We want a robot vacuum cleaner for people in small flats who'd rather press one button than set up an app. It does hard floors and short rugs, takes dirt from along the skirting boards and goes home to charge. It has to get under furniture with 85 mm of clearance and between chair legs 350 mm apart (soft parts may touch them). Keep it under 2.2 kg so it lifts in one hand. It should cover ground at 0.2 m/s or more, cross an 8 mm door strip, hold 0.3 litres of dust and never drive off a stair. People will lean on it, so the top must take 100 N. Hair has to come out without tools.

Power is 14.4 V, with a mean draw of 28 W and 1.1 hours on a charge. It uses our existing 19 V, 0.6 A adapter (5.5 x 2.1 plug) and should be full again in 8 hours. It also has to fit our existing dock. That has an infrared beacon and two sprung pins 68 mm apart, 34 mm out from the face that the robot's nose touches. The pins reach anything 7 to 12 mm above the floor.

We'll build 60,000 a year, and I need the unit cost, packed, at 45 dollars. We're a plastics moulder with a hand assembly line. Our toolroom makes moulds with slides on the outside, but no moving cores inside. The line has electric screwdrivers and glue stations, but no welding machines.

**Design reasoning**

## What the brief fixes

I plan on 1.9 kg, so the weight is 18.6 N. The load cases are:

- **Carpet:** drag of 15% of the weight is 2.8 N, or 0.045 N m at each of two 65 mm wheels.
- **Leaning:** 100 N right over one drive wheel, plus its share of the weight, puts about 110 N on it.
- **Run:** 28 W × 1.1 h = 31 Wh.
- **Stairs:** the robot must see the edge before its front support reaches it.

## Fitting everything under 85 mm

| Choice | Kept | Why the other loses |
|---|---|---|
| Finding its way | Bumper, infrared, wheel counts | A laser turret adds about 20 mm to 73.7 mm, which breaks the 85 mm limit, and it strains the cost |
| Battery | Four 18650 cells, two by two | A flat row is 4 × 18.6 = 74 mm wide; there are 46 mm between the fan's side and the right brush gearbox |
| Fan | Ahead of the roller, under the main board | Inside the bin, its housing takes about 54 cm³ of 350, which leaves under 0.3 litres |
| Drive wheels | 65 mm | On an 8 mm square edge, a wheel climbing unaided needs a friction of 0.87; a 50 mm wheel needs 1.08 |

The body is 301 mm across. The wheels stand on its diameter, 212 mm apart, so it turns on the spot. The roller lies between them and the bin fills the rear. Battery and fan sit ahead of the axle, which keeps load on the front caster.

Four cells hold 14.4 × 2.6 = 37.4 Wh and weigh 195 g. Eight would run longer than asked and use most of the 300 g of mass margin.

## Wheels that climb and drop

Fixed wheels would lose grip whenever the belly rides on a sill. Each gearcase is therefore a swinging arm, which lets its wheel drop 18.5 mm. A long spring lies flat above it, so it adds no height. It pulls 6.75 N at a lever of 39.8 mm; over the 55 mm to the axle that is 4.9 N at the tyre. The tyre carries roughly 7 N (estimate), so the arm rests on its upper stop and the brushes keep their height. A microswitch trips near the end of the drop, when the robot is lifted.

The roller guard is only 4 mm off the floor. Its underside rises to 10.2 mm at 22.5 mm from the axle line, where the tyre's outline is at 9.0 mm, so a sill meets the tyre first.

## Getting dirt into the bin

Two side brushes reach 5.7 mm past the body's side and 7.7 mm past its nose. The roller's bristles bite 1.5 mm into the floor and its blades 0.5 mm. They throw dirt up a 53° ramp, through a 96 × 11 mm port and into the bin. Air leaves through a mesh and a pleated filter before it reaches the fan.

| Axis | Motor and reduction | Speed | Rated, peak | What that gives |
|---|---|---|---|---|
| Wheel | 370 brushed, three gear pairs, 64.4:1 | 75 rpm | 0.1, 0.4 N m | Twice the carpet load; the tyre slips at about 0.2 N m |
| Side brush | 500 brushed, two pairs, 30:1 | 150 rpm | 0.03, 0.12 N m | 0.4 N at the bristle tips |
| Roller | 385 brushed, belt and gear pair, 6.7:1 | 1,000 rpm | 0.04, 0.15 N m | 2.2 N at the bristle tips |
| Fan | Brushless, direct | 15,000 rpm | 0.007, 0.015 N m | 11 W at the shaft |

The wheel axle runs in two sintered bushes, 21 mm apart at their middles. With 110 N on the wheel the inner one sees 131 N, or about 5 MPa. The roller runs in ball bearings (688 and 695). Only the fan is brushless, because it turns fastest; brushed motors elsewhere serve the cost.

## Touching walls, seeing stairs, finding the dock

The bumper slides 4 mm and turns 1.2° each way, so two optical switches can tell left from right. Its leaf spring adds about 1.2 N over the stroke.

Three sensors look down at a radius of 137 mm. The front one is 27 mm ahead of the caster's axle, which leaves 0.1 s to stop at 0.25 m/s, or 0.07 s just after reversing, while the caster still points forward. Infrared pairs and the dock's receiver sit behind a dark window in the bumper; the boards are drawn without them. Two plated contacts lie 9.5 mm above the floor, 68 mm apart.

## Pieces at 60,000 a year

This volume pays for steel moulds. With no moving cores inside them, most snap barbs have a window under them or lie on the parting line. With no welding, the fan's seams are cemented.

| Pieces | Material | Process and what it asks |
|---|---|---|
| Chassis, top shell, lid, bumper, battery door, gearcases, roller housing, ducts | ABS | Injection moulded; walls about 2 mm, drafted; slides for side openings |
| Bin tub, bin lid, latch cover, button cap | PC | Injection moulded; the bin is clear enough to show its level |
| Gears, pulleys, caster fork, roller end cap | Acetal | Injection moulded; gates clear of running faces; slides for the barbs on the side brush shafts |
| Wheel and brush hubs, brush gearbox base, drive cover, caster wheel | PA6 | Injection moulded |
| Impeller | PA6-GF30 | Injection moulded; its rim runs at 43 m/s |
| Tyres, brush arms, roller blades | TPE | Injection moulded; the arms go round hub and bristles |
| Roller core | ABS | Extruded and sawn; one section throughout |
| Axles, caster stem | Steel C10C | Cold headed; the stem's clip groove is then turned |
| Dock contacts, leaf spring | Brass C260, stainless 301 | Stamped and formed |
| Port seals | EPDM | Pressed rubber |
| Inlet flap, scraper, pads, panes, window, mesh | EPDM, foam, PC, woven nylon | Die cut from sheet |

One motor pinion serves both wheels and both side brushes, and one sensor shroud is used six times. Both save moulds.

Motors, battery, filter, belt, bearings, bushes, bristles, switches, jack, pins and screws are bought.

## Power and leads

The battery feeds the main board through a fuse and a rocker switch under the body. The charger gives 0.5 A, which the adapter can supply. The main board lies flat over fan and battery, with sockets along its edges, so leads are short. The wheel leads have slack for the arms' swing. A fork holds the switch and jack leads away from the right wheel. The button's lead has a loop, so it plugs in with the top shell lying beside the chassis.

## Building it and opening it

1. Fit caster, contacts, sensor panes, switch and jack to the chassis.
2. Screw in the brush gearboxes, roller head, exhaust duct and fan unit.
3. Add the side sensors, wheel modules and their springs, then the sensor strip and main board.
4. Slide in the bin. Lower the top shell, complete with lid, button and bumper, and drive six screws from below.
5. Fit battery and door, roller, guard and side brushes.

The bin slides out to the rear after a 4 mm press on its latch. The roller guard pulls off three catches, and the roller then tilts out, so its hair comes away without tools. Each side brush pulls off its square shaft, where a screw would ask for a tool: the shaft's two prongs, 1 mm thick, bend in by 0.25 mm and let go at about 17 N (estimate). The battery is behind two screws. The cemented fan is replaced as a unit.

## Check against the brief

The changes called for below aren't drawn yet in the model that follows. All of them hold up its release: the one for stairs because a falling robot can hurt someone, the others because the brief's needs hang on them.

| Target | Verdict |
|---|---|
| One button, no app | The button is drawn; the controller's program has to be written and tried |
| Under 85 mm | Met: 73.7 mm, over the button |
| Between legs 350 mm apart | Met: 301 mm body, 312 mm across the side bristles driving straight; on a turn they brush the legs |
| Under 2.2 kg | To be tested: 1.9 kg is an estimate |
| 0.2 m/s | Met: 0.25 m/s at the motors' rated speed |
| 8 mm strip | Missed with a square edge, which stops the caster; to be tested with a bevelled one |
| 0.3 litres | Met: about 172 cm² × 20.2 mm = 0.35 litres, gross, to the tub's rim; the filter's well takes 0.03 of it, and the 3 mm between rim and filter carrier give that back |
| Skirting boards | Reach met, 5.7 mm past the side; pickup to be tested |
| Hard floors and short rugs | The wheels' rated 0.1 N m is twice the carpet load; pickup has to be measured on both, and if it falls short the roller head must float or the fan give more pressure |
| Stairs | Missed in reverse, where no sensor looks down; to be tested forward |
| 100 N on top | To be tested; the thinnest prop under the deck sees 18 MPa if it takes all of it |
| Hair out without tools | Met for the roller and the side brushes, which pull off by hand; missed for the caster, which is clipped in from inside. The caster must pull out by hand and its wheel out of the fork; how firmly they and the side brushes hold on rugs has to be tested |
| 1.1 h at 28 W | Met: 1.3 h with a new battery |
| 8 h charge | To be tested: 2.6 Ah / 0.5 A = 5.2 h, plus the taper |
| Adapter and dock | Sizes met: the contacts' middles also lie 150.3 − 116 = 34.3 mm behind the nose; docking to be tested |
| 45 dollars | Not costed; no turret, brushed motors, shared parts and few metal pieces serve it, but pieces, assembly and packing must be priced before release |

Weak spots, of which the first two must change and the rest stay open until pickup and mean draw are measured:

- An 8 mm square edge meets the 18 mm caster only 1 mm below its centre. Lifting it takes a push of about 40 N, and the tyres slip at 12 N, so as drawn a strip needs bevelled edges. The caster wheel must grow to 28 mm, which cuts the push to (18.6 − 2 × 7) × 12.6 / 6 = 9.7 N, and the battery pocket and the sensor boards in the nose must make way for its larger well. The tyres need a grippier TPE, since 12 N on 14 N is a friction of 0.86 and the edge asks for 0.87. The controller's limit of 0.5 A per wheel motor must rise too, as it holds each wheel to about 0.1 × 0.5 / 0.3 = 0.17 N m, or the pair to a push of 10 N. All three have to be tested on the square edge: with 6.5 N on each tyre instead of the estimated 7 N, the caster would need 11.8 N and the tyres would slip at 11.2 N.
- No sensor looks down at the rear, so the controller backs up by at most 40 mm, which clears the dock's pins, and away from the dock only over floor that the robot has just crossed. Slipping tyres can still mislead its wheel counts, so a sensor must be added behind each drive wheel to stop the robot at an edge; the right one has room beside the power switch, the exhaust duct must be reshaped round the left one, and both add to the unit cost.
- The roller head doesn't float, so pickup falls off in hollows.
- The fan's pressure is only about 1 kPa (1.2 × 43² × 0.5), so rugs depend on the roller.
- With every motor at its rated current the motors alone draw 33 W, and with the electronics the run time falls just short of 1.1 h.

design.py (build123d, millimetres) builds the pieces and their assembly, and ends with product, the parts list, where each made piece names the folder of its shop programs. Its other words: bodies: what moves as one, the first standing still; joins: how the copies of a body hold; joints: a tree, each at 0 in the pose drawn; stops: copies that meet at the end of a range; couples: gears, screws, belts and cables; followers: pushed along until they touch; rolls: how it runs on the floor; springs: their two ends; cables: drawn only; order: each copy with the way it comes from, and how far; show: about six seconds of the product at work; along: threaded on before the wire is fixed; bends: pressed aside as the other moves; limbs: a latch, tab or flap that bends as part of its piece; yearly: how many are made in a year; spec: the ratings, loads, sizes and flows of such a product; turn: leaves its place by turning; drives: what moves each axis. Part 1 of 4:

FILE: design.py
"""Slim round robot vacuum cleaner with a rear slide-out bin. +y is forward, +x is the robot's right."""

import functools
import math

from build123d import *


# Mouldings
WALL, THIN, RIB = 2.0, 1.6, 1.2
GATE_ROOM = 0.6  # depth left free over a gate's vestige
DRAFT, DEEP_DRAFT = 0.6, 1.0
SHUT_OFF, END_BEVEL = 3, 25  # the least lean at which a mould's halves shut on each other, and the bevel inside an open end that allows it
ROOT_R = 0.5  # at the roots of ribs and bosses; between walls an inside corner has half the wall
PLAY = 0.3  # between mouldings that pass each other
FAR = 200  # clear of everything
BOSS, PILOT, CLEAR = 6.0, 2.3, 3.3  # for 2.9 tapping screws
SMALL_BOSS, SMALL_PILOT, SMALL_CLEAR = 4.6, 1.7, 2.6  # for 2.2 tapping screws
HEAD_ROOM = 7.0
BOARD_T = 1.6

# Top shell and lid
BODY_R, SHELL_WALL = 150.3, 2.2
WALL_Z, SHOULDER_Z, TOP_Z = 16, 69.6, 71.3
CROWN_R = 139  # the top is flat inside this radius
SHELL_END_Y, NOSE_R, SKIRT_Z = -3, 131.5, 65
DECK_Z, LID_Z = 68, 70
LID_D, LID_Y, LID_T = 250, -14, 2
GRILLE_SLOTS, GRILLE_PITCH, GRILLE_SLOT, GRILLE_Z, GRILLE_AT = 13, 1.26, 1.7, (26, 50), 66.5  # pitch and place in degrees, from the rear
JACK_X, JACK_Y, JACK_Z = 132, -50, 34
SHELL_SCREWS = [(s * x, y) for s in (-1, 1) for x, y in ((48, 117), (134, -31.5), (113, -77.8))]
COLUMN_Z, DECK_PROP, END_WALL_Z = 52, (10.2, 42.2), 64  # the prop stands on the battery pocket, through the main board

# Button
BUTTON_Y, RING_D, RING_BORE, RING_SPIGOT, RING_Z = 59, 35, 28.8, 33.6, 73.5
CAP_D, CAP_Z, CAP_FLANGE = 28.2, 73.7, 32
BUTTON_BOARD_Z, BUTTON_SCREW_X, TACT_H, TACT_TRAVEL, BUTTON_GAP = 63, 21, 5, 0.3, 0.4  # the gap keeps the resting cap off the switch
BUTTON_TRAVEL = BUTTON_GAP + TACT_TRAVEL

# Bumper
BUMPER_Z, BUMPER_END_Y, BUMPER_LIP_R, BUMPER_TRAVEL = 15, 5.5, 136.5, 4
WINDOW_Z, WINDOW_H, WINDOW_R, WINDOW_T, WINDOW_ARC = 39.5, 21, 148.9, 1.0, 71.5  # arc: from the front to the centre of a round end
TONGUE_X, TONGUE_Y, TONGUE_Z, TONGUE_T, TONGUE_W, TONGUE_RIB_H = 66, 104, 62.2, 1.9, 14.4, 4
FLAG_Y, FLAG_Z, BUMP_SENSOR_Y = 89, (60.5, 66.8), 87.5
SIDE_TAB_Z, END_RIB_Y, FINGER_Y, FINGER_Z = 31, (11, 12.9), -8, (58, 63.5)
END_LUG_Y, END_LUG_Z = (6, 9), 26
BUMPER_YAW, YAW_STOP_R, YAW_STOP_AT = 1.2, 145.2, 66  # a hit on a flank swings the bumper, so that one flag trips
LEAF_SCREW_Y, LEAF_Z, LEAF_Y, LEAF_T, LEAF_H = 120, 61, 129, 0.3, 7
LEAF_ROOT, LEAF_ARM, LEAF_ANGLE, LEAF_BEND_R = 9, 39.4, 15, 2.4

# Bin
BIN_R, BIN_HALF, BIN_WALL = 150, 109.3, 1.8
BIN_Z, BIN_FLOOR_Z, TUB_Z, BIN_LID_Z, BIN_TOP_Z = 16.5, 18, 40, 43, 58.4
BIN_FRONT_Y, BIN_NOSE_HALF, BIN_WAIST_Y, BIN_WING_Y = -34.7, 72, -62, -93
BIN_PLAY, BIN_TRAVEL, BIN_OVERRUN, RAIL_X = 0.4, 120, 0.8, 60  # the bin goes in past its latch by the overrun
BIN_RIBS, BIN_NOTCH = (67, 72), 59
CARRIER_Z, CARRIER_RIM_Z = BIN_LID_Z, 49
SEAL_W, SEAL_T, LID_LIP = 3.2, 4.2, 0.8  # the lid's lip and the carrier's edge both press on the seal
CARRIER_SCREWS = [(s * x, y) for s in (-1, 1) for x, y in ((97, -100), (33, -137), (60, -52))]
FILTER_W, FILTER_L, FILTER_H, FILTER_Y, FILTER_Z = 110, 46, 8, -78, 38
FILTER_GASKET_T, FILTER_LEDGE_Z, FILTER_LEDGE_W, MESH_T = 2, 47.4, 3, 0.5
FRAME_T, FRAME_BAR, FRAME_BARB, FRAME_BARB_W, FRAME_BARB_Z = 1.9, 2.2, 0.5, 8, 0.8
DIRT_PORT, AIR_PORT = (-48, 48, 24, 35), (-48, 8, 49, 54.5)  # x from, to, z from, to
HINGE_X, HINGE_Y, HINGE_Z, HINGE_R, BIN_LID_SWING = 63, -32.1, 41.5, 2.4, 198
HINGE_GUSSET, LID_CATCH_Z, LID_CATCH_TIP_Z, LID_CATCH_SWING = 14, (50, 56), 33.5, 5.5
LID_BARB_HALF, LID_WEB = 2.3, (3, 4.2)  # along the wall, from the middle of a catch
FINGER_RECESS, FINGER_RECESS_Z = (8, 4.5), 37.5  # half width and depth behind each lid catch
RECESS_HALF, RECESS_Y = 20.6, -136
LATCH_HALF, LATCH_Z, LATCH_LEDGE_Z, LATCH_TOP_Z, LATCH_PLATE_Z, LATCH_TRAVEL = 15.5, 34.5, 40.5, 58, 28, 4
LATCH_SPRING_Y, LATCH_PLATE_Y, LATCH_STOP_Z, LATCH_HOOK_Z = -140.6, -146.9, 56.6, 61

# Chassis
FLOOR_Z, FLOOR_TOP, FLOOR_R, RIM_R, RIM_Z = 10, 12, 135, 143, 22
SEAT_Z, LOW_BOSS_Z, BAY_Z, BAY_WING_GAP = 15, 20, 57, 4.7
WHEEL_WELL_Z, WELL_JOINT_Z, WELL_OPEN_Y, HOOD_Y = 26, 51.2, 25.5, 30.2  # the wells are low only where the wheel motor swings
LEAD_HOLDER, LEAD_HOLDER_Z = (90.4, -26), (38.5, 48)
POCKET = (9, 52.5, 23, 97)  # battery pocket outside: x from, to, y from, to
POCKET_Z, POCKET_ROOF, BATTERY_LEAD, BATTERY_PAD = 51.5, 1.8, (26, 36, 84, 92), (8, 56, 1)
DOOR_SCREWS, DOOR_T, DOOR_HEAD_Z, DOOR_BOSS_Z = [(58.5, 52), (58.5, 74.5)], 1.8, 12.5, 23.5
DOOR_TONGUES_Y, DOOR_TONGUE_W, DOOR_TONGUE_L, DOOR_TILT = (34, 86), 8, 2.6, 8
CONTACT_X, CONTACT_Y, CONTACT_W, CONTACT_T, CONTACT_SCREW_Y, CONTACT_FOOT_Z = 34, 116, 14, 0.5, 127.5, 12.6
CONTACT_Z, CONTACT_BEND_R, CONTACT_TAB_Z, CONTACT_END_Y = FLOOR_Z - CONTACT_T, 0.6, 20, 131.5
SPADE_W, SPADE_L = 4.8, 6.8  # tab 4.8 x 0.5 to IEC 61210, for the lead's push-on receptacle
SWITCH_AT, SWITCH_Z = (110, -55), 15.4
CLIFF_ANGLES, CLIFF_R, CLIFF_Z, CLIFF_SCREW = (-57, 0, 57), 137, 28, 9.5  # angles count from the front
EYE_X, CHAMBER, CLIFF_PANE, CLIFF_PANE_Z = 3.1, (4.6, 5.2), (13.6, 8, 1), 14.5
STRIP_Z, STRIP_SCREWS = 37.5, [(-22, 131), (22, 131)]
MAIN_Z, MAIN_SCREWS = 55, [(-63, 27.2), (62, 40), (-47, 101), (47, 103)]
MAIN_HALF, MAIN_BACK_Y, MAIN_FRONT_Y = 74, 22, 110

# Wheel modules: a gearcase has x along its gear train and z outward from the motor's face
WHEEL_X, WHEEL_D, WHEEL_W, HUB_D, LUGS, LUG_H = 106, 65, 15, 57, 24, 1.5
TYRE_STRETCH, TYRE_LIP, TYRE_KEYS, TYRE_KEY_W = 0.6, 1.2, 6, 2
AXLE_Z, CASE_X, ARM_TILT = WHEEL_D / 2, 115, 15
WELL_X, WELL_Y = WHEEL_X - WHEEL_W / 2 - 3, WHEEL_D / 2 + 2.7  # inside of a wheel well; the spring leans the wheel toward its inner wall
PIVOT_Y, PIVOT_Z, PIVOT_D, ARM_SWING = 55, 22, 4, 19
WEB_ROOT, WEB_ROOT_R, GUSSET = (44, -5), 12, 14  # the pivot's web spreads to this circle; the gusset's legs run along the web and the sleeve
PIN_KNURL, PIN_PLAY = 0.1, 0.02  # over a pivot pin's size: its knurled end, and the holes that hold it
SLEEVE_X, BRACKET_EAR, EAR_T = (99.3, 119.7), 4.5, 4.2
BRACKET_SCREWS = [(88, 53), (98, 64.5)]
WHEEL_STAGES = [(0.5, 10, 46), (0.5, 12, 48), (0.7, 12, 42)]  # module, pinion, wheel, from the motor on
GEAR_SHIFT, BACKLASH = 0.4, 0.14
PIN_D, PIN_L, PIN_SEAT, GEAR_PIN_Z = 2, 14, 2.04, 1.1  # gear pins lie captive in blind seats
PLANES = [(2.4, 5.4), (5.9, 8.9), (9.4, 13.9)]
CASE_WALL, CASE_SPLIT, CASE_INSIDE, AXLE_END_R, MOTOR_END_R = 2, 10.5, 14.5, 18, 13.8
CASE_SCREWS = [(-17.8, 10.3), (22, 18.6), (14, -19.4), (40, -17)]
AXLE_D, BUSH_D, BUSH_L = 6, 9, 4
SPRING_X, SPRING_HOOK, SPRING_POST_Y, SPRING_PEG_D, STOP_LUG, STOP_LUG_D = 126.5, (42, 61.8), -31.5, 3.2, (-26, 45), 5  # hook and lug as y, z
SPRING_EYE_D, ARM_TOP_Z, ARM_STOP_AT = 2.4, 51.5, (119.3, -3)
DROP_SWITCH, DROP_HOLES, DROP_SWITCH_AT = (12.8, 6.5, 5.8), 6.5, (26.75, -5)  # microswitch D2F-L: body, pitch of its holes, and their middle on the gearcase cover
LEVER_AT, LEVER_L, LEVER_FREE, LEVER_SWING, LEVER_LEDGE_X = (5.6, -5.5), 12.8, 18, 19.5, 134.4

# Caster
CASTER_Y, CASTER_TRAIL, CASTER_D, CASTER_W = 115, 5, 18, 13
WELL_R, WELL_Z, STEM_D, STEM_TOP_Z = 16.5, 26, 4, 36

# Side brushes: a gearbox has its origin on the brush's axis at floor level, and x toward its middle gear
BRUSH_X, BRUSH_Y, BRUSH_BOX_TURN = 84, 86, 139
BRUSH_STAGE = (0.5, 10, 55)  # twice
BRUSH_BOX_R, BRUSH_EAR, BRUSH_SPLIT_Z, BRUSH_ROOF_Z = 16.6, 19.2, 17.5, 28.4
BOX_SNAP_X, BOX_SNAP_W, BOX_SNAP_T, BOX_BARB_W, BOX_BARB = 12, 6, 1.4, 3, 0.65
BRUSH_REACH, BRUSH_ARMS, BRUSH_DROOP, TUFT_Z, BRUSH_POSE = 72, 3, 8, 8, 55

# Roller head
ROLLER_Z, CORE_D, CORE_HALF, ROLLER_ENDS, ROLLER_TILT = 16.5, 18, 58.5, (-65.5, 65.2), 7  # the roller tilts so far on its peg to come out
TUNNEL_R, TUNNEL_HALF, THROAT_HALF, HEAD_BACK_Y, HEAD_Z = 20.5, 70, 54, -32.2, 12
HEAD_TOP_Z, BULKHEAD_Z, GASKET_T, GASKET_W, GASKET_SQUEEZE, MOTOR_SEAT_X = 37, 61.2, 4, 5.2, 1.4, 67.9
LIP_BASE, LIP_H, LIP_T, LIP_LEAN = (3.5, 0.8), 3.9, 0.8, 35  # lip seals of the bin's ports; the base as width and thickness
HEAD_SCREWS = [(-62, -26), (62, -26), (62, 26)]
CATCHES, CATCH_W, CATCH_Z = [(0, TUNNEL_R, 0), (-THROAT_HALF, -26.6, 90), (THROAT_HALF, -26.6, -90)], 9, 20  # x, y, and the turn from facing forward
CORE_BORE, SLOT_R, SLOT_W, SLOT_MOUTH, STRIP_PLAY = 9.2, (6, 7.55), 3.5, 1.8, 0.15  # the core's square bore and T-slots
BLADE_R, BRISTLE_R = ROLLER_Z + 0.5, ROLLER_Z + 1.5  # blades and bristles press on the floor
SKID = ((13, 4), (22.5, 10.2))  # the guard's lead-in as y, z; it lies inside the tyres' outline, so that they meet a sill first
RAMP = ((-14.9, 4), (-29.8, 23.7))  # the guard's dirt ramp as y, z
DRIVE_SCREWS = [(-16, 22), (24, 42), (-11.2, 60.3)]  # y, z
ROLLER_STAGE, PULLEYS, BELT_PITCH, BELT_LENGTH, BELT_W = (0.7, 12, 30), (12, 32), 2, 100, 5  # GT2 belt
IDLER_ANGLE, BELT_ANGLE, BELT_TAKE_UP = 40, 107, 0.5  # directions from the roller to the middle gear, and from there to the motor, which slides in slots
GEAR_X, PULLEY_X, DRIVE_COVER_X, PEG_AF, PEG_PLAY = (74.7, 79.2), (80.2, 85.7), 86.2, 5.9, 0.4

# Fan and ducts
FAN_AT, FAN_TURN, IMPELLER_D, BLADES, INLET_D = (-27, 57), -35, 55, 11, 36
VOLUTE_RADII, OUTLET_Y = (29.5, 31, 33.5, 36), -24
FAN_Z, FAN_MOTOR_Z, FAN_RIM_Z, FAN_EAR_Z = 13, 17, 28, 21.6
FAN_WALL, OUTLET_W, DUCT_R, DUCT_END_Y = 1.8, 16.3, 21.3, -27.8
FAN_SCREWS = [(-56, 35.5), (1, 29.5), (-34.5, 100.5)]
EXHAUST_SCREWS = [(-101, 43), (-104, -55)]
EXHAUST_LOW_Z, EXHAUST_HIGH_Z = 28.3, 52


# Sketches and features that all pieces share

def sin(a):
    return math.sin(math.radians(a))


def cos(a):
    return math.cos(math.radians(a))


def lean(height, draft=DRAFT):
    return height * math.tan(math.radians(draft))


def swung(point, angle, about=(0, 0)):
    x, y = point[0] - about[0], point[1] - about[1]
    return about[0] + x * cos(angle) - y * sin(angle), about[1] + x * sin(angle) + y * cos(angle)


def both(places):
    return [(s * x, y) for s in (-1, 1) for x, y in places]


def disc(d, places=((0, 0),)):
    with BuildSketch() as s:
        with Locations(*places):
            Circle(d / 2)
    return s.sketch


def rect(x0, x1, y0, y1, r=0):
    with BuildSketch() as s:
        with Locations(((x0 + x1) / 2, (y0 + y1) / 2)):
            Rectangle(abs(x1 - x0), abs(y1 - y0))
        if r:
            fillet(s.vertices(), r)
    return s.sketch


def square(side, r=0):
    return rect(-side / 2, side / 2, -side / 2, side / 2, r)


def cross(places, half_x, half_y, thick=1.4):
    """Two ribs that cross at each place."""
    return Sketch() + [Pos(*at) * (rect(-half_x, half_x, -thick / 2, thick / 2) + rect(-thick / 2, thick / 2, -half_y, half_y)) for at in places]


def hexagon(across_flats):
    with BuildSketch() as s:
        RegularPolygon(across_flats / 2, 6, major_radius=False)
    return s.sketch


def outline(*corners):
    """A polygon; a corner (x, y, r) is rounded."""
    points = [c[:2] for c in corners]
    if sum(a[0] * b[1] - a[1] * b[0] for a, b in zip(points, points[1:] + points[:1])) < 0:
        points.reverse()
    with BuildSketch() as s:
        Polygon(*points, align=None)
        for x, y, r in (c for c in corners if len(c) == 3):
            fillet(s.vertices().sort_by_distance((x, y, 0))[0], r)
    return s.sketch


def link(a, ra, b, rb):
    """Two circles and the tangents that join them."""
    way = math.degrees(math.atan2(b[1] - a[1], b[0] - a[0]))
    open_by = math.degrees(math.acos((ra - rb) / math.dist(a, b)))
    on = lambda c, r, angle: (c[0] + r * cos(way + angle), c[1] + r * sin(way + angle))
    with BuildSketch() as s:
        with BuildLine():
            ThreePointArc(on(a, ra, open_by), on(a, ra, 180), on(a, ra, -open_by))
            Line(on(a, ra, -open_by), on(b, rb, -open_by))
            ThreePointArc(on(b, rb, -open_by), on(b, rb, 0), on(b, rb, open_by))
            Line(on(b, rb, open_by), on(a, ra, open_by))
        make_face()
    return s.sketch


def grown(sketch, amount):
    with BuildSketch() as s:
        add(sketch)
        offset(amount=amount, kind=Kind.INTERSECTION)
    return s.sketch


def paired(sketch):
    """A sketch and its image on the robot's other side."""
    with BuildSketch() as s:
        add(sketch)
        mirror(about=Plane.YZ)
    return s.sketch


def prism(sketch, z0, z1, angle=DRAFT, on=Plane.XY):
    """The sketch at z0, extruded to z1 and narrowing by the draft angle."""
    way = 1 if z1 > z0 else -1
    solids = []
    for face in sketch.faces():
        with BuildPart() as p:
            extrude(on.offset(z0) * face, abs(z1 - z0), dir=on.z_dir * way)
            if angle:
                sides = [f for f in p.faces() if abs(f.normal_at().dot(on.z_dir)) < 0.5]
                draft(sides, Plane(on.offset(z0).origin, z_dir=on.z_dir * way), angle)
        solids += p.solids()
    return solids


def pad(sketch, z0, z1, angle=DRAFT, on=Plane.XY):
    add(prism(sketch, z0, z1, angle, on))


def pocket(sketch, z0, z1, angle=DRAFT, on=Plane.XY):
    add(prism(sketch, z0, z1, angle, on), mode=Mode.SUBTRACT)


def trim(sketch, z0, z1, angle=0, on=Plane.XY):
    add(prism(sketch, z0, z1, angle, on), mode=Mode.INTERSECT)


def bore(d, z0, z1, places=((0, 0),), on=Plane.XY):
    pocket(disc(d, places), z0, z1, 0, on)


def turned(*corners, at=(0, 0)):
    """A profile of (radius, z) revolved about an upright axis."""
    with BuildPart() as p:
        revolve(Plane.XZ * outline(*corners), Axis.Z)
    return Pos(*at) * Rot(Z=90) * p.part


def pilots(d, mouth, end, places=((0, 0),), on=Plane.XY):
    """Cored holes for tapping screws, d across halfway along the thread."""
    pocket(disc(d + 2 * lean(1.5 * d), places), mouth, end, DRAFT, on)


def bosses(places, root, tip, depth, d=BOSS, pilot=PILOT, on=Plane.XY):
    """Screw bosses, d across at the tip."""
    pad(disc(d, places), tip, root, -DRAFT, on)
    pilots(pilot, tip, tip + math.copysign(depth, root - tip), places, on)


def round_inside(part, radius, where=lambda at: True):
    """Fillets a part's sharp inside corners, as far as their middles lie where it is asked."""
    sides, corners = {}, []
    for face in part.faces():
        for edge in face.edges():
            sides.setdefault(edge, []).append((face, edge))
    for (face, edge), (other, _) in (pair for pair in sides.values() if len(pair) == 2):
        if where(at := edge @ 0.5) and face.normal_at(at).cross(edge % 0.5).dot(other.normal_at(at)) > sin(20):
            corners.append(edge)
    fillet(corners, radius)


def level(*heights):
    return lambda at: any(abs(at.Z - z) < 0.001 for z in heights)


def relieve_end(foot, head, out):
    """Bevels a wall's open end, which looks along out, inside the line from its outer foot to its inner head: the mould's halves shut along that line."""
    rise, out = Vector(head) - Vector(foot), Vector(out)
    across = (Vector(rise.X, rise.Y) - out * rise.dot(out)).normalized()
    run = (across * cos(END_BEVEL) - out * sin(END_BEVEL)) * 4
    add(Solid.extrude(Face(Wire.make_polygon([Vector(foot) + v for v in (-run / 4, run, run + out * 4)])), rise), mode=Mode.SUBTRACT)


def gear_outline(module, teeth, shift, tooth_at=0):
    """Involute teeth of 20 degrees, one of them pointing along tooth_at."""
    pitch_r = module * teeth / 2
    base, tip, root = pitch_r * cos(20), pitch_r + module * (0.95 + shift), pitch_r - module * (1.25 - shift)
    thick = module * (math.pi / 2 + 2 * shift * math.tan(math.radians(20)) - (BACKLASH if shift > 0 else 2 * BACKLASH) / 2)
    involute = lambda r: math.tan(a := math.acos(min(base / r, 1))) - a
    half = lambda r: math.degrees(thick / 2 / pitch_r + involute(pitch_r) - involute(r))
    start = max(base, root)
    with BuildSketch() as s:
        edges = []
        for k in range(teeth):
            at = lambda r, angle: (*swung((r, 0), tooth_at + 360 * k / teeth + angle), 0)
            for side in (-1, 1):
                edges.append(Edge.make_three_point_arc(*(at(r, side * half(r)) for r in (start, 0.55 * start + 0.45 * tip, tip))))
                if start > root:
                    edges.append(Edge.make_line(at(root, side * half(start)), at(start, side * half(start))))
            edges.append(Edge.make_three_point_arc(at(tip, -half(tip)), at(tip, 0), at(tip, half(tip))))
            edges.append(Edge.make_three_point_arc(at(root, half(start)), at(root, 180 / teeth), at(root, 360 / teeth - half(start))))
        add(Face(Wire(edges)))
    return s.sketch


def pinion_outline(stage, tooth_at=0):
    return gear_outline(stage[0], stage[1], GEAR_SHIFT, tooth_at)


def wheel_outline(stage, gap_at=0):
    return gear_outline(stage[0], stage[2], -GEAR_SHIFT, gap_at + 180 / stage[2])


def centres(stage):
    return stage[0] * (stage[1] + stage[2]) / 2


def facing(angle):
    """The upright plane through the body's axis that looks outward, at an angle from the rear."""
    return Plane((0, 0, 0), x_dir=(cos(angle), sin(angle), 0), z_dir=(sin(angle), -cos(angle), 0))


SIDE, REAR = Plane.YZ, Plane.XZ  # sketches of (y, z) extruded along x, and of (x, z) extruded rearward


# Top shell, lid, button and bumper

def wall_r(z, inside=0.0):
    return BODY_R - inside - lean(z - WALL_Z, DEEP_DRAFT)


def dome(inside=0.0, foot=WALL_Z):
    """The body's outer shape, or the room that lies so far inside it."""
    return turned((0, foot), (wall_r(foot, inside), foot), (wall_r(SHOULDER_Z - inside, inside), SHOULDER_Z - inside, 0.6 if inside else 1.4),
                  (CROWN_R, TOP_Z - inside, 30), (0, TOP_Z - inside))


def shell_plan(inside=0.0):
    return rect(-FAR, FAR, -FAR, SHELL_END_Y - inside) + disc(2 * (NOSE_R - inside))


def shell_openings():
    """What is left open under the top shell: the bumper's half, and the bin's bay."""
    return (prism(rect(-FAR, FAR, SHELL_END_Y, FAR), SKIRT_Z, 0, -DRAFT)
            + prism(rect(-BIN_HALF - PLAY, BIN_HALF + PLAY, -FAR, BIN_WING_Y), BIN_TOP_Z + BIN_PLAY, 0, -DRAFT))


def grille_slots():
    places = [-BODY_R * cos(GRILLE_AT + GRILLE_PITCH * (k - (GRILLE_SLOTS - 1) / 2)) for k in range(GRILLE_SLOTS)]
    return [s for y in places for s in prism(rect(y - GRILLE_SLOT / 2, y + GRILLE_SLOT / 2, *GRILLE_Z), -BODY_R, 4 - math.sqrt(BODY_R ** 2 - y * y), 0, SIDE)]


def jack_opening():
    return prism(disc(11, [(JACK_Y, JACK_Z)]), BODY_R, JACK_X, 0, SIDE)


def make_top_shell():
    with BuildPart() as room:
        add(dome(SHELL_WALL, 0))
        pocket(rect(-FAR, FAR, -FAR / 2, FAR / 2 + 60) - shell_plan(WALL), TOP_Z, END_WALL_Z)
        pocket(disc(LID_D + 2 * WALL + 1, [(0, LID_Y)]), DECK_Z, TOP_Z, 0)
    with BuildPart() as p:
        add(dome())
        pocket(rect(-FAR, FAR, -FAR / 2, FAR / 2 + 60) - shell_plan(), SKIRT_Z, TOP_Z + 1, -DRAFT)
        add(shell_openings(), mode=Mode.SUBTRACT)
        add(room.part, mode=Mode.SUBTRACT)
        add(turned((0, LID_Z), (LID_D / 2 + 0.3, LID_Z), (LID_D / 2 + 0.4, TOP_Z - 0.4), (LID_D / 2 + 1.2, TOP_Z + 0.2), (0, TOP_Z + 0.2), at=(0, LID_Y)), mode=Mode.SUBTRACT)
        add(grille_slots() + jack_opening(), mode=Mode.SUBTRACT)
        pad(disc(RING_SPIGOT, [(0, BUTTON_Y)]), LID_Z, TOP_Z)  # collar that clocks the lid
        pocket(disc(RING_BORE, [(0, BUTTON_Y)]), DECK_Z, TOP_Z)
        pocket(disc(7, [(0, LID_Y)]), LID_Z, LID_Z - GATE_ROOM)  # clears the lid's gate
        # Bosses and ribs under the deck
        bosses(SHELL_SCREWS, DECK_Z + 1.5, COLUMN_Z, DECK_Z - COLUMN_Z)
        tongues = both([(TONGUE_X, TONGUE_Y)])
        pad(disc(9, tongues), TONGUE_Z + TONGUE_T + 0.2, DECK_Z + 1.5, -DRAFT)
        bosses(tongues, DECK_Z, TONGUE_Z - 0.2, 6.6)
        bosses([(0, LEAF_SCREW_Y)], DECK_Z + 1.5, LEAF_Z, 7.4)
        bosses(both([(BUTTON_SCREW_X, BUTTON_Y)]), DECK_Z, BUTTON_BOARD_Z, 5.7, SMALL_BOSS, SMALL_PILOT)
        pad(paired(rect(RAIL_X - RIB / 2, RAIL_X + RIB / 2, -128, BIN_FRONT_Y - 4)), DECK_Z + 1.5, BIN_TOP_Z + BIN_PLAY)
        # Crossed ribs: the upper stops of the wheel arms, and props that pass a load on the lid to the chassis
        pad(cross(both([ARM_STOP_AT]), 3.4, 5), DECK_Z + 1.5, ARM_TOP_Z)
        pad(cross(MAIN_SCREWS, 2.4, 2.4), DECK_Z + 1.5, MAIN_Z + BOARD_T + 2.7)
        pad(cross([DECK_PROP], 1.8, 1.8), DECK_Z + 1.5, POCKET_Z + 0.2)
        # Hoods that close the wheel wells up to the deck
        hood = rect(WELL_X - 1.75, CASE_X - 0.8, -WELL_Y - 1.75, HOOD_Y + 1.5) + rect(WELL_X, SPRING_X - 4.5, -WELL_Y - 1.75, -WELL_Y - 0.25)
        pad(paired(hood - rect(WELL_X - 0.25, FAR, -WELL_Y - 0.25, HOOD_Y)), DECK_Z + 1.5, WELL_JOINT_Z + PLAY)
    return p.part


def make_lid():
    with BuildPart() as p:
        add(turned((0, 0), (LID_D / 2, 0), (LID_D / 2 - lean(LID_T, DEEP_DRAFT), LID_T, 1), (0, LID_T)))
        bore(RING_SPIGOT + 0.2, 0, LID_T, [(0, BUTTON_Y - LID_Y)])
    return p.part


def make_button_ring():
    seat, top = LID_Z + LID_T - TOP_Z, RING_Z - TOP_Z
    with BuildPart() as p:
        add(turned((RING_BORE / 2, 0), (RING_SPIGOT / 2, 0), (RING_SPIGOT / 2, seat), (RING_D / 2, seat), (RING_D / 2, seat + 0.9), (RING_BORE / 2 + 0.6, top), (RING_BORE / 2, top)))
        pocket(rect(-2, 2, -RING_D, 0), 0, GATE_ROOM)  # clears the top shell's gate
    return p.part


def make_button_cap():
    """z = 0 is the top of the flange, which stops against the deck."""
    top, stem = CAP_Z - DECK_Z, BUTTON_BOARD_Z + TACT_H + BUTTON_GAP - DECK_Z
    with BuildPart() as p:
        add(turned((0, stem), (1.5, stem), (1.6, top - THIN), (CAP_D / 2 - 1.4, top - THIN, THIN / 2), (CAP_D / 2 - 1.3, -RIB), (CAP_FLANGE / 2, -RIB), (CAP_FLANGE / 2, 0),
                   (CAP_D / 2, 0, 0.4), (CAP_D / 2 - 0.1, top, 0.6), (0, top)))
        spigot = BUTTON_SPRING[0] - 2 * BUTTON_SPRING[1] - 0.8  # centres the spring
        pad(disc(spigot) - disc(spigot - 2.2), top - THIN, top - THIN - 3, DEEP_DRAFT)
        round_inside(p.part, ROOT_R)
    return p.part


def window_band(r0, r1, more=0.0):
    """The infrared window's outline, with its round ends, between two radii."""
    half = WINDOW_H / 2 + more
    with BuildPart() as p:
        pad(outline((0, 0), swung((0, 2 * FAR), WINDOW_ARC), (0, 2 * FAR), swung((0, 2 * FAR), -WINDOW_ARC)), WINDOW_Z - half, WINDOW_Z + half, 0)
        for s in (-1, 1):
            pad(disc(2 * half, [(0, WINDOW_Z)]) & rect(0, s * FAR, 0, FAR), r0 - 5, r1 + 1, 0, facing(180 + s * WINDOW_ARC))
        trim(Rot(Z=-90) * (disc(2 * r1) - disc(2 * r0)), 0, TOP_Z)
    return p.part


def window_aperture():
    """Openings behind the window, for the sensor strip and the two side sensors."""
    return prism(rect(-85, 85, WINDOW_Z - 6, WINDOW_Z + 6, 3), -FAR, -115, DRAFT, REAR) + prism(paired(rect(117.2, 131.8, WINDOW_Z - 9, WINDOW_Z + 3, 3)), -FAR, -60, DRAFT, REAR)


def tongue_plan():
    return rect(TONGUE_X - TONGUE_W / 2, TONGUE_X + TONGUE_W / 2, TONGUE_Y - 6, FAR, 4) & disc(2 * BUMPER_LIP_R + 3.4)


BUMPER_SHUT_OFF = [(wall_r(BUMPER_Z, 0.1), BUMPER_Z), (wall_r(SKIRT_Z, SHELL_WALL - 0.1), SKIRT_Z)]  # radius and height, across the wall's ends


def make_bumper():
    lip = BUMPER_LIP_R
    with BuildPart() as p:
        add(Rot(Z=180) * turned((wall_r(BUMPER_Z), BUMPER_Z), (wall_r(SHOULDER_Z), SHOULDER_Z + 0.6, 1.4), (lip + 0.1, TOP_Z + 0.2, 0.8), (lip, SKIRT_Z), (lip + 1.8, SKIRT_Z),
                                (lip + 1.9, TOP_Z - WALL), (wall_r(SHOULDER_Z - WALL, SHELL_WALL), SHOULDER_Z - 1.4, 0.6), (wall_r(BUMPER_Z, SHELL_WALL), BUMPER_Z)))
        # End walls, and ribs that ride on the chassis's side tabs
        pad(paired(rect(lip + 1, wall_r(SHOULDER_Z, 1), BUMPER_END_Y - 1, BUMPER_END_Y + 2.4)), SHOULDER_Z, SKIRT_Z)
        pad(paired(rect(lip + 0.8, wall_r(SHOULDER_Z, 0.6), *END_RIB_Y)), SHOULDER_Z, SIDE_TAB_Z + 0.2)
        trim(rect(-FAR, FAR, BUMPER_END_Y, FAR), BUMPER_Z, TOP_Z + 1, DRAFT)
        ends = [(r, BUMPER_END_Y + lean(z - BUMPER_Z), z) for r, z in BUMPER_SHUT_OFF]
        for s in (-1, 1):
            relieve_end(*[(s * math.sqrt(r * r - y * y), y, z) for r, y, z in ends], (0, -1))
        # Fingers under the top shell's end walls: with the tongues they make a guide 108 long, which a low hit cannot cock
        finger = lambda y: paired(rect(lip + 0.2, lip + 1.7, y, END_RIB_Y[0] + 1))
        pad(finger(BUMPER_END_Y + 0.6), SKIRT_Z + 1, FINGER_Z[1] - 1, 0)
        pad(finger(FINGER_Y), FINGER_Z[1], FINGER_Z[0])
        # Slotted tongues, each ending in the flag of a bump sensor
        pad(paired(tongue_plan()), TONGUE_Z, TONGUE_Z + TONGUE_T, 0)
        pad(paired(tongue_plan() - disc(2 * lip)), TONGUE_Z, SKIRT_Z, 0)
        for z in FLAG_Z:
            pad(paired(rect(TONGUE_X - 0.8, TONGUE_X + 0.8, FLAG_Y, TONGUE_Y - 5)), TONGUE_Z + TONGUE_T, z)
        for x in (TONGUE_X - TONGUE_W / 2 + 0.9, TONGUE_X + TONGUE_W / 2 - 0.9):  # ribs that tie each tongue to the wall
            rib = rect(x - 0.7, x + 0.7, TONGUE_Y - 2, FAR) & disc(2 * wall_r(SHOULDER_Z, 1))
            pad(paired(rib - disc(2 * lip + 2)), SHOULDER_Z, TONGUE_Z)
            pad(paired(grown(rib, -lean(SHOULDER_Z - TONGUE_Z) - 0.02)), TONGUE_Z, TONGUE_Z - TONGUE_RIB_H)
        slot_r = BOSS / 2 + 0.2
        pocket(paired(link((TONGUE_X, TONGUE_Y + 0.2), slot_r, (TONGUE_X, TONGUE_Y + BUMPER_TRAVEL - 0.2), slot_r)), TONGUE_Z, TONGUE_Z + TONGUE_T, 0)
        add(window_band(WINDOW_R, BODY_R + 2, 0.25), mode=Mode.SUBTRACT)
        add(window_aperture(), mode=Mode.SUBTRACT)
    return p.part


def make_bumper_window():
    with BuildPart() as p:
        add(window_band(WINDOW_R, WINDOW_R + WINDOW_T))
    return p.part


# Bin

WING_ANGLE = math.degrees(math.atan2(BIN_WING_Y - BIN_WAIST_Y, BIN_HALF - BIN_NOSE_HALF))
CATCH_AT = swung((BIN_NOSE_HALF + 36, BIN_WAIST_Y), WING_ANGLE, (BIN_NOSE_HALF, BIN_WAIST_Y))


def on_wings(x0, x1, y0, y1):
    """A rectangle at each lid catch: x along the bin's slanted wall, y outward from it."""
    return paired(Pos(*CATCH_AT) * Rot(Z=WING_ANGLE) * rect(x0, x1, y0, y1))


@functools.cache
def bin_plan(inside=0.0):
    half = [(BIN_NOSE_HALF, BIN_FRONT_Y), (BIN_NOSE_HALF, BIN_WAIST_Y), (BIN_HALF, BIN_WING_Y), (BIN_HALF, -FAR)]
    sides = outline(*half, *[(-x, y) for x, y in half[::-1]])
    plan = ((grown(sides, -inside) if inside else sides) & disc(2 * (BIN_R - inside))) - rect(-RECESS_HALF - inside, RECESS_HALF + inside, -FAR, RECESS_Y + inside)
    with BuildSketch() as s:
        add(plan)
        fillet(s.vertices().filter_by(lambda v: v.Y > BIN_WING_Y - 3), 4.5 - inside)
    return s.sketch


def bin_ribs(more=0.0):
    """Pairs of upright ribs inside the rear wall."""
    back = lambda x: -math.sqrt((BIN_R - 1) ** 2 - x * x)
    return [paired(outline(*[(x + s * (0.7 + more), back(x + s * (0.7 + more)) + y) for s, y in ((-1, 0), (1, 0), (1, 5 + more), (-1, 5 + more))])) for x in BIN_RIBS]


def port(sizes, y0, y1):
    return prism(rect(*sizes, 1.5), -y0, -y1, 0, REAR)


def knuckle(way):
    """A hinge lug's side view, with a gusset up (1) or down (-1) the bin's front wall."""
    root, back = (BIN_FRONT_Y - 0.2, HINGE_Z + way * HINGE_GUSSET), BIN_FRONT_Y - 1
    reach = math.dist(root, (HINGE_Y, HINGE_Z))
    rim = [c + (r - c) * HINGE_R / reach for c, r in zip((HINGE_Y, HINGE_Z), root)]
    tangent = swung(rim, -way * math.degrees(math.acos(HINGE_R / reach)), (HINGE_Y, HINGE_Z))
    return disc(2 * HINGE_R, [(HINGE_Y, HINGE_Z)]) + outline((HINGE_Y - HINGE_R, HINGE_Z), (HINGE_Y, HINGE_Z), tangent, root, (back, root[1]),
                                                            (back, HINGE_Z + 1.5 * way), (HINGE_Y - HINGE_R, HINGE_Z + 1.5 * way))


def hinge_braces(more=0.0):
    """Webs across the front corners, which carry the hinges' pull to the side walls."""
    half, front, side = 0.9 + more, (HINGE_X - 4, BIN_FRONT_Y - 1), (BIN_NOSE_HALF - 1, BIN_WAIST_Y + 4)
    return paired(outline((front[0] - half, front[1]), (front[0] + half, front[1]), (side[0], side[1] + 2 * half), (side[0], side[1] - 2 * half)))


def hinge_lug(way, x0, x1):
    plan, rim = rect(x0, x1, BIN_WAIST_Y, 0), HINGE_Z + 1.5 * way
    with BuildPart() as p:
        pad(plan, rim, rim - 5 * way, 0)
        pad(plan, rim, rim + HINGE_GUSSET * way)
        trim(knuckle(way), -FAR, FAR, 0, SIDE)
    return p.part


def finger_recesses(more=0.0):
    half, depth = FINGER_RECESS
    return on_wings(-half - more, 30, -depth - more, 1)


def in_latch_recess(at):
    return abs(at.X) < RECESS_HALF + 0.5 and at.Y < RECESS_Y + 0.5


def catch_wall(side):
    """The upright plane across a lid catch: x outward from the bin's slanted wall, y up, z along the wall."""
    return Plane((side * CATCH_AT[0], CATCH_AT[1], 0), x_dir=(-side * sin(WING_ANGLE), cos(WING_ANGLE), 0), z_dir=(cos(WING_ANGLE), side * sin(WING_ANGLE), 0))


def catch_web_feet():
    """Below the two webs of each lid catch, where the core comes up between leaning flanks."""
    more = lean(LID_CATCH_Z[0] - BIN_LID_Z, SHUT_OFF)
    return Part() + [foot for s in (-1, 1) for foot in prism(on_wings(s * (LID_WEB[0] - more), s * (LID_WEB[1] + more), -0.6, 2), BIN_LID_Z, LID_CATCH_Z[0], SHUT_OFF)]


def behind_catches():
    return Part() + prism(on_wings(-6, 6, 0, 1.3), BIN_LID_Z, LID_CATCH_Z[0])


def make_bin_tub():
    floor = BIN_FLOOR_Z + BIN_WALL
    with BuildPart() as p:
        pad(bin_plan(), TUB_Z, BIN_Z)
        pocket(bin_plan(BIN_WALL), TUB_Z, floor)
        for rib in bin_ribs():
            pad(rib, BIN_FLOOR_Z + 1, TUB_Z)
        pad(hinge_braces(), BIN_FLOOR_Z + 1, TUB_Z)
        pad(finger_recesses(BIN_WALL) & bin_plan(BIN_WALL / 2), BIN_FLOOR_Z + 1, FINGER_RECESS_Z + BIN_WALL)
        round_inside(p.part, RIB, lambda at: floor + 1 < at.Z < TUB_Z - 1 and not in_latch_recess(at))
        round_inside(p.part, BIN_WALL / 2, level(floor))
        # Foot, runners, gate pad, dirt inlet, hinge lugs and the lugs for the lid's catches
        pocket(bin_plan(BIN_WALL), BIN_Z, BIN_FLOOR_Z, 0)
        pad(paired(rect(RAIL_X - 0.8, RAIL_X + 0.8, -136, BIN_FRONT_Y - 1)), BIN_FLOOR_Z, BIN_Z, 0)
        pad(disc(4.4, [(0, FILTER_Y)]), BIN_FLOOR_Z, BIN_Z, 0)
        round_inside(p.part, ROOT_R, level(BIN_FLOOR_Z))
        pocket(rect(-BIN_NOTCH / 2, BIN_NOTCH / 2, -FAR, RECESS_Y + 5), BIN_Z, BIN_FLOOR_Z, 0)
        add(port(DIRT_PORT, BIN_FRONT_Y + 1, BIN_FRONT_Y - 3), mode=Mode.SUBTRACT)
        for x in (-HINGE_X - 7, -HINGE_X + 4, HINGE_X - 7, HINGE_X + 4):
            add(hinge_lug(-1, x, x + 3))
        bore(PIN_D - 0.01, -FAR, FAR, [(HINGE_Y, HINGE_Z)], SIDE)
        pad(on_wings(-3, 3, -1, 1.1), TUB_Z, TUB_Z - 2, 0)
        # Recesses that let a fingertip behind the catches, and tongues that place the latch cover
        pocket(finger_recesses(), BIN_Z, FINGER_RECESS_Z)
        round_inside(p.part, BIN_WALL / 2, level(FINGER_RECESS_Z))
        pad(paired(rect(RECESS_HALF - 3.6, RECESS_HALF - 2.1, RECESS_Y - THIN, RECESS_Y + 1)), TUB_Z, floor + 0.4)
    return p.part


def make_bin_lid():
    ceiling = BIN_TOP_Z - BIN_WALL
    with BuildPart() as p:
        pad(bin_plan(), BIN_LID_Z, BIN_TOP_Z)
        pocket(bin_plan(BIN_WALL), BIN_LID_Z, ceiling)
        round_inside(p.part, RIB, lambda at: at.Z < ceiling - 1 and not in_latch_recess(at))
        round_inside(p.part, BIN_WALL / 2, level(ceiling))
        for rib in bin_ribs():
            pad(rib, ceiling + 1, CARRIER_Z + THIN + 0.2)
        pad(hinge_braces(), ceiling + 1, CARRIER_Z + THIN + 0.2)
        pad(disc(SMALL_BOSS, CARRIER_SCREWS), CARRIER_Z + THIN, ceiling, -DRAFT)
        round_inside(p.part, ROOT_R, lambda at: at.Z > CARRIER_RIM_Z and not in_latch_recess(at))
        pilots(SMALL_PILOT, CARRIER_Z + THIN, ceiling, CARRIER_SCREWS)
        # Air outlet, and hinge knuckles on which the lid folds right back, wall against wall
        add(port(AIR_PORT, BIN_FRONT_Y + 1, BIN_FRONT_Y - 3), mode=Mode.SUBTRACT)
        for x in (-HINGE_X, HINGE_X):
            add([hinge_lug(1, x - 3.7, x - 1.1), hinge_lug(1, x + 1.1, x + 3.7)])
        bore(PIN_D + 0.15, -FAR, FAR, [(HINGE_Y, HINGE_Z)], SIDE)
        pocket(bin_plan(LID_LIP), BIN_LID_Z, CARRIER_Z + THIN, 0)  # rebate for the filter carrier
        round_inside(p.part, 0.3, level(CARRIER_Z + THIN))
        # Catches: an arm on two webs, with a barb under the tub's lug
        for s in (-1, 1):
            pad(on_wings(s * LID_WEB[0], s * LID_WEB[1], -0.6, 2), *LID_CATCH_Z)
        add(catch_web_feet() - behind_catches())
        pad(on_wings(-4.6, 4.6, 1.3, 2.6), BIN_LID_Z, LID_CATCH_Z[1])
        pad(on_wings(-4.6, 4.6, 1.3, 2.6), BIN_LID_Z, LID_CATCH_TIP_Z)
        for s in (-1, 1):
            pad(outline((0.4, TUB_Z - 2), (1.8, TUB_Z - 2), (1.8, TUB_Z - 4.8), (1.4, TUB_Z - 4.8), (0.4, TUB_Z - 2.5)), -LID_BARB_HALF, LID_BARB_HALF, 0, catch_wall(s))
    return p.part


def make_bin_seal():
    """Foam, drawn free."""
    with BuildPart() as p:
        pad(bin_plan(0.1) - bin_plan(0.1 + SEAL_W), 0, SEAL_T, 0)
    return p.part


def filter_plan(more=0.0):
    return rect(-FILTER_W / 2 - more, FILTER_W / 2 + more, FILTER_Y - FILTER_L / 2 - more, FILTER_Y + FILTER_L / 2 + more, max(3 + more, 1))


FRAME_Z = FILTER_Z - MESH_T - FRAME_T


def barb_window(side):
    """Where a barb of the screen frame catches; it opens on the dirty side of the filter."""
    return prism(rect(-FRAME_BARB_W / 2 - 1, FRAME_BARB_W / 2 + 1, FRAME_Z + FRAME_BARB_Z - 0.4, FRAME_Z + FRAME_T), -FILTER_Y - side * (FILTER_L / 2 - 1), -side * FAR, 0, REAR)


def make_filter_carrier():
    plate, well_z = CARRIER_Z + THIN, FRAME_Z - 1.2
    with BuildPart() as p:
        pad(bin_plan(LID_LIP + 0.2), CARRIER_Z, plate, 0)
        pad(bin_plan(BIN_WALL + 0.25), CARRIER_Z, CARRIER_RIM_Z)
        fillet(p.edges().filter_by(lambda e: abs(e.center().Z - (plate + CARRIER_RIM_Z) / 2) < 0.1 and e.center().Y < RECESS_Y - 5), RIB)
        pocket(bin_plan(BIN_WALL + 0.25 + RIB), CARRIER_RIM_Z, plate)
        round_inside(p.part, 0.7, lambda at: plate + 1 < at.Z < CARRIER_RIM_Z - 1 and not in_latch_recess(at))
        round_inside(p.part, ROOT_R, lambda at: level(plate)(at) and bin_plan(BIN_WALL + 1).is_inside((at.X, at.Y)))
        for rib in [*bin_ribs(0.35), hinge_braces(0.8)]:
            pocket(rib, plate, CARRIER_RIM_Z, -DRAFT)
        # Filter well
        pad(filter_plan(THIN + 0.2), CARRIER_Z, well_z)
        pad(filter_plan(THIN + 0.2), CARRIER_Z, CARRIER_RIM_Z)
        pocket(filter_plan(0.2), well_z, FILTER_LEDGE_Z)
        round_inside(p.part, ROOT_R, lambda at: filter_plan(2 * THIN).is_inside((at.X, at.Y)))
        pocket(filter_plan(-FILTER_LEDGE_W), FILTER_Z, CARRIER_RIM_Z, 0)
        add(barb_window(-1) + barb_window(1), mode=Mode.SUBTRACT)
        bore(SMALL_CLEAR, CARRIER_Z, plate, CARRIER_SCREWS)
    return p.part


def make_latch():
    front, back = BIN_R + 0.3, -RECESS_Y + 0.05  # distances behind the body's centre; the gaskets' push holds its back against the bin
    plate, inside = -LATCH_PLATE_Y, LATCH_HALF - THIN
    with BuildPart() as p:
        pad(rect(-LATCH_HALF, LATCH_HALF, LATCH_Z, LATCH_TOP_Z, 1), plate, front, DRAFT, REAR)
        pad(rect(-LATCH_HALF, LATCH_HALF, LATCH_Z, LATCH_TOP_Z, 1), plate, back, DRAFT, REAR)
        pad(rect(-RECESS_HALF + 2.4, RECESS_HALF - 2.4, LATCH_PLATE_Z, LATCH_STOP_Z, 1), plate, plate - THIN, 0, REAR)
        trim(disc(2 * front), 0, TOP_Z)
        pocket(rect(-inside, inside, LATCH_LEDGE_Z, LATCH_TOP_Z - THIN, 1), front, back + THIN, DEEP_DRAFT, REAR)
        round_inside(p.part, 0.7, lambda at: abs(at.Y + back + THIN) < 0.01)
        # Spring seat, and hooks with a lead-in that catch behind the top shell's rear band
        for x0, x1 in ((-inside, -4.4), (-3.1, 3.1), (4.4, inside)):
            pocket(rect(x0, x1, LATCH_Z + THIN, LATCH_LEDGE_Z - THIN), back, front - 2.4, DRAFT, REAR)
        pocket(rect(-3.1, 3.1, LATCH_Z - 1, LATCH_Z + 2), back, plate - THIN, DRAFT, REAR)
        catch_y, foot_y, root_z = LATCH_PLATE_Y, RECESS_Y - 0.3, LATCH_TOP_Z - 1
        for x in (-7, 0, 7):
            pad(outline((catch_y, root_z), (catch_y, LATCH_HOOK_Z), (catch_y + 0.8, LATCH_HOOK_Z), (foot_y, LATCH_TOP_Z), (foot_y, root_z)), x - 0.8, x + 0.8, 0, SIDE)
    return p.part


def latch_cover_room():
    """Its roof is the latch's upper stop, and leans so that the mould's halves shut on it across the window."""
    half, back, stop = RECESS_HALF - 2, -RECESS_Y - 1, LATCH_STOP_Z + 0.05
    roof = [(y, stop + lean(y - LATCH_PLATE_Y, SHUT_OFF)) for y in (-FAR, 0)]
    with BuildPart() as p:
        pad(rect(-half, half, BIN_FLOOR_Z + BIN_WALL, TOP_Z), back, BIN_R, DRAFT, REAR)
        trim(outline(*roof, (0, 0), (-FAR, 0)), -FAR, FAR, 0, SIDE)
        trim(disc(2 * (BIN_R - BIN_WALL)), 0, TOP_Z)
        fillet(p.edges().filter_by(lambda e: e.center().Y < -back - 1), ROOT_R)
    return p.part

def make_latch_cover():
    half, back = RECESS_HALF - 0.3, -RECESS_Y
    with BuildPart() as p:
        pad(rect(-half, half, BIN_FLOOR_Z, BIN_TOP_Z, 1), back - 1, BIN_R, DRAFT, REAR)
        trim(disc(2 * BIN_R), 0, TOP_Z)
        add(latch_cover_room(), mode=Mode.SUBTRACT)
        pocket(rect(-LATCH_HALF - PLAY, LATCH_HALF + PLAY, LATCH_Z - LATCH_TRAVEL, TOP_Z), BIN_R, back - 1, DRAFT, REAR)
        for x in (-11, -3.7, 3.7, 11):  # ribs; the inner two hold the spring
            pad(rect(x - RIB / 2, x + RIB / 2, BIN_FLOOR_Z + 1, LATCH_PLATE_Z - LATCH_TRAVEL - 0.5), BIN_R - 1.5, back - 1, DRAFT, REAR)
        pocket(outline((RECESS_Y, TUB_Z), (RECESS_Y, TOP_Z), (0, TOP_Z), (0, 0), (RECESS_Y + lean(TUB_Z), 0)), -FAR, FAR, 0, SIDE)
    return p.part


def make_screen_frame():
    """Its long bars spring inward; their barbs have a ramp each way."""
    pane, edge = (FILTER_W - 4) / 3, FILTER_L / 2
    barb = [(edge - 1, FRAME_BARB_Z - 0.7), (edge - 0.1, FRAME_BARB_Z - 0.7), (edge + FRAME_BARB + 0.1, FRAME_BARB_Z), (edge - 0.1, FRAME_T - 0.1), (edge - 1, FRAME_T - 0.1)]
    with BuildPart() as p:
        pad(Pos(0, -FILTER_Y) * filter_plan(), 0, FRAME_T, 0)
        pad(paired(outline(*barb)), -FRAME_BARB_W / 2, FRAME_BARB_W / 2, 0, SIDE)
        for k in (-1, 0, 1):
            pocket(rect((k - 0.5) * pane + 1.2, (k + 0.5) * pane - 1.2, FRAME_BAR - edge, edge - FRAME_BAR, 2), 0, FRAME_T, 0)
        pad(paired(rect(pane / 2 - 0.7, pane / 2 + 0.7, -7, 7)), 0, -5)  # finger grips
    return p.part


def make_screen_mesh():
    with BuildPart() as p:
        pad(Pos(0, -FILTER_Y) * filter_plan(-0.3), 0, MESH_T, 0)
    return p.part


def make_filter_gasket():
    with BuildPart() as p:
        pad(Pos(0, -FILTER_Y) * (filter_plan(-ROOT_R) - filter_plan(-FILTER_LEDGE_W)), 0, FILTER_GASKET_T, 0)
    return p.part


FLAP_W, FLAP_H, FLAP_T, FLAP_ROOT = 100, 16.5, 0.5, 4


def make_inlet_flap():
    """It hangs from y = 0; the strip above FLAP_ROOT is bonded to the tub."""
    with BuildPart() as p:
        pad(rect(-FLAP_W / 2, FLAP_W / 2, -FLAP_H, 0, 1.5), 0, FLAP_T, 0)
    return p.part


def port_plan(sizes, more):
    x0, x1, y0, y1 = sizes
    return rect(x0 - more, x1 + more, y0 - more, y1 + more, 1.5 + more)


def lip_seal(sizes):
    """Drawn free. The lip flares outward, so that the suction draws it onto the bin."""
    width, base = LIP_BASE
    with BuildPart() as p:
        pad(port_plan(sizes, width), 0, base, 0)
        pad(port_plan(sizes, LIP_T / cos(LIP_LEAN)), base, LIP_H, -LIP_LEAN)
        pocket(port_plan(sizes, 0), 0, base, 0)
        pocket(port_plan(sizes, 0), base, LIP_H, -LIP_LEAN)
    return p.part


def make_dirt_gasket():
    return lip_seal(DIRT_PORT)


def make_air_gasket():
    return lip_seal(AIR_PORT)


def make_duct_gasket():
    """Foam between the bulkhead and the suction duct."""
    x0, x1, y0, y1 = AIR_PORT
    with BuildPart() as p:
        pad(rect(x0 - GASKET_W, x1 + GASKET_W, y0 - GASKET_W, y1 + GASKET_W, 3) - port_plan(AIR_PORT, 0), 0, GASKET_T, 0)
    return p.part


def leaf_plan():
    """The leaf spring's edge, seen from above."""
    root, outer = (LEAF_ROOT, LEAF_Y + LEAF_T + LEAF_BEND_R), LEAF_BEND_R + LEAF_T
    face = lambda r, run: swung((LEAF_ROOT + run, root[1] - r), LEAF_ANGLE, root)
    corner = lambda r: (LEAF_ROOT + r * math.tan(math.radians(LEAF_ANGLE / 2)), root[1] - r, r)
    half = [corner(outer), face(outer, LEAF_ARM), face(LEAF_BEND_R, LEAF_ARM), corner(LEAF_BEND_R)]
    return outline(*half, *[(-c[0], *c[1:]) for c in half[::-1]])


LEAF_TOP_Z, LEAF_TAB_W, LEAF_TAB_Y = 57.5, 10, 115.5


def make_leaf_spring():
    front = LEAF_Y + LEAF_T
    with BuildPart() as p:
        pad(leaf_plan(), LEAF_TOP_Z - LEAF_H, LEAF_TOP_Z, 0)
        pad(outline((LEAF_Y, LEAF_TOP_Z), (front, LEAF_TOP_Z), (front, LEAF_Z, LEAF_BEND_R + LEAF_T), (LEAF_TAB_Y, LEAF_Z), (LEAF_TAB_Y, LEAF_Z - LEAF_T),
                    (LEAF_Y, LEAF_Z - LEAF_T, LEAF_BEND_R)), -LEAF_TAB_W / 2, LEAF_TAB_W / 2, 0, SIDE)
        bore(CLEAR, LEAF_TOP_Z, LEAF_Z, [(0, LEAF_SCREW_Y)])
    return p.part


# Chassis and what it carries directly

def dropped(point):
    """Where a point (y, z) of a wheel arm lies when the wheel hangs free."""
    return swung(point, ARM_SWING, (PIVOT_Y, PIVOT_Z))


def on_arm(point):
    """A point of a gearcase, as (y, z) of the robot."""
    return swung((point[0], point[1] + AXLE_Z), ARM_TILT, (0, AXLE_Z))


def on_switch(point):
    return on_arm((DROP_SWITCH_AT[0] + point[0], DROP_SWITCH_AT[1] + point[1]))


def brush_box_at(side):
    return Pos(side * BRUSH_X, BRUSH_Y) * Rot(Z=90 + side * (BRUSH_BOX_TURN - 90))


def cliff_at(angle):
    return Rot(Z=-angle) * Pos(0, CLIFF_R)


BRUSH_EARS = [(-BRUSH_EAR, 0), (centres(BRUSH_STAGE) + BRUSH_EAR, 0)]
BRUSH_BOX_SCREWS = both([swung((BRUSH_X + x, BRUSH_Y), BRUSH_BOX_TURN, (BRUSH_X, BRUSH_Y)) for x, _ in BRUSH_EARS])
CUPS = both(BRACKET_SCREWS) + BRUSH_BOX_SCREWS
CLIFF_SCREWS = [tuple((cliff_at(a) * Pos(CLIFF_SCREW, 0)).position)[:2] for a in CLIFF_ANGLES]
CONTACT_SCREWS, POST_BOSS = both([(CONTACT_X, CONTACT_SCREW_Y)]), 9.4


def dish(inside=0.0, top=RIM_Z, r=None):
    """The chassis's outer shape, or the room that lies so far inside it."""
    rounded = [r] if r else []
    return turned((0, FLOOR_Z + inside), (FLOOR_R - inside / 3, FLOOR_Z + inside, *rounded), (RIM_R - 0.95 * inside, WALL_Z + inside / 2, *rounded),
                  (RIM_R - 0.95 * inside + lean(top - WALL_Z, DRAFT if inside else -DRAFT), top), (0, top))


def battery_plan(inside=0.0):
    x0, x1, y0, y1 = POCKET
    return rect(x0 + inside, x1 - inside, y0 + inside, y1 - inside, 4 - inside)


def door_ears(r):
    return [link(at, r, (POCKET[1] - 4, at[1]), r) for at in DOOR_SCREWS]


def door_tongues(x0, x1, more=0.0):
    """x counts from the battery pocket's left face."""
    return Sketch() + [rect(POCKET[0] + x0, POCKET[0] + x1, y - DOOR_TONGUE_W / 2 - more, y + DOOR_TONGUE_W / 2 + more) for y in DOOR_TONGUES_Y]


def at_cliffs(sketch):
    return Sketch() + [cliff_at(a) * sketch for a in CLIFF_ANGLES]


def cliff_hoods(more=0.0):
    half_x, half_y = EYE_X + CHAMBER[0] / 2 + more, CHAMBER[1] / 2 + more
    return at_cliffs(rect(-half_x, half_x, -half_y, half_y, 0.6 + more))


def cliff_pane_plan(more=0.0):
    half_x, half_y = CLIFF_PANE[0] / 2 + more, CLIFF_PANE[1] / 2 + more
    return rect(-half_x, half_x, -half_y, half_y, 1 + more)


def cliff_divider(more=0.0):
    half_x, half_y = EYE_X - CHAMBER[0] / 2 + more, CHAMBER[1] / 2 - 0.6 + more
    return rect(-half_x, half_x, -half_y, half_y)


def switch_plan(w, l, r=1):
    return Pos(*SWITCH_AT) * rect(-w / 2, w / 2, -l / 2, l / 2, r)


def contact_recess(more=0.0):
    half = CONTACT_W / 2 + PLAY + more
    return paired(rect(CONTACT_X - half, CONTACT_X + half, CONTACT_Y + CONTACT_W / 2 - 1.1 - more, CONTACT_END_Y + PLAY + more))
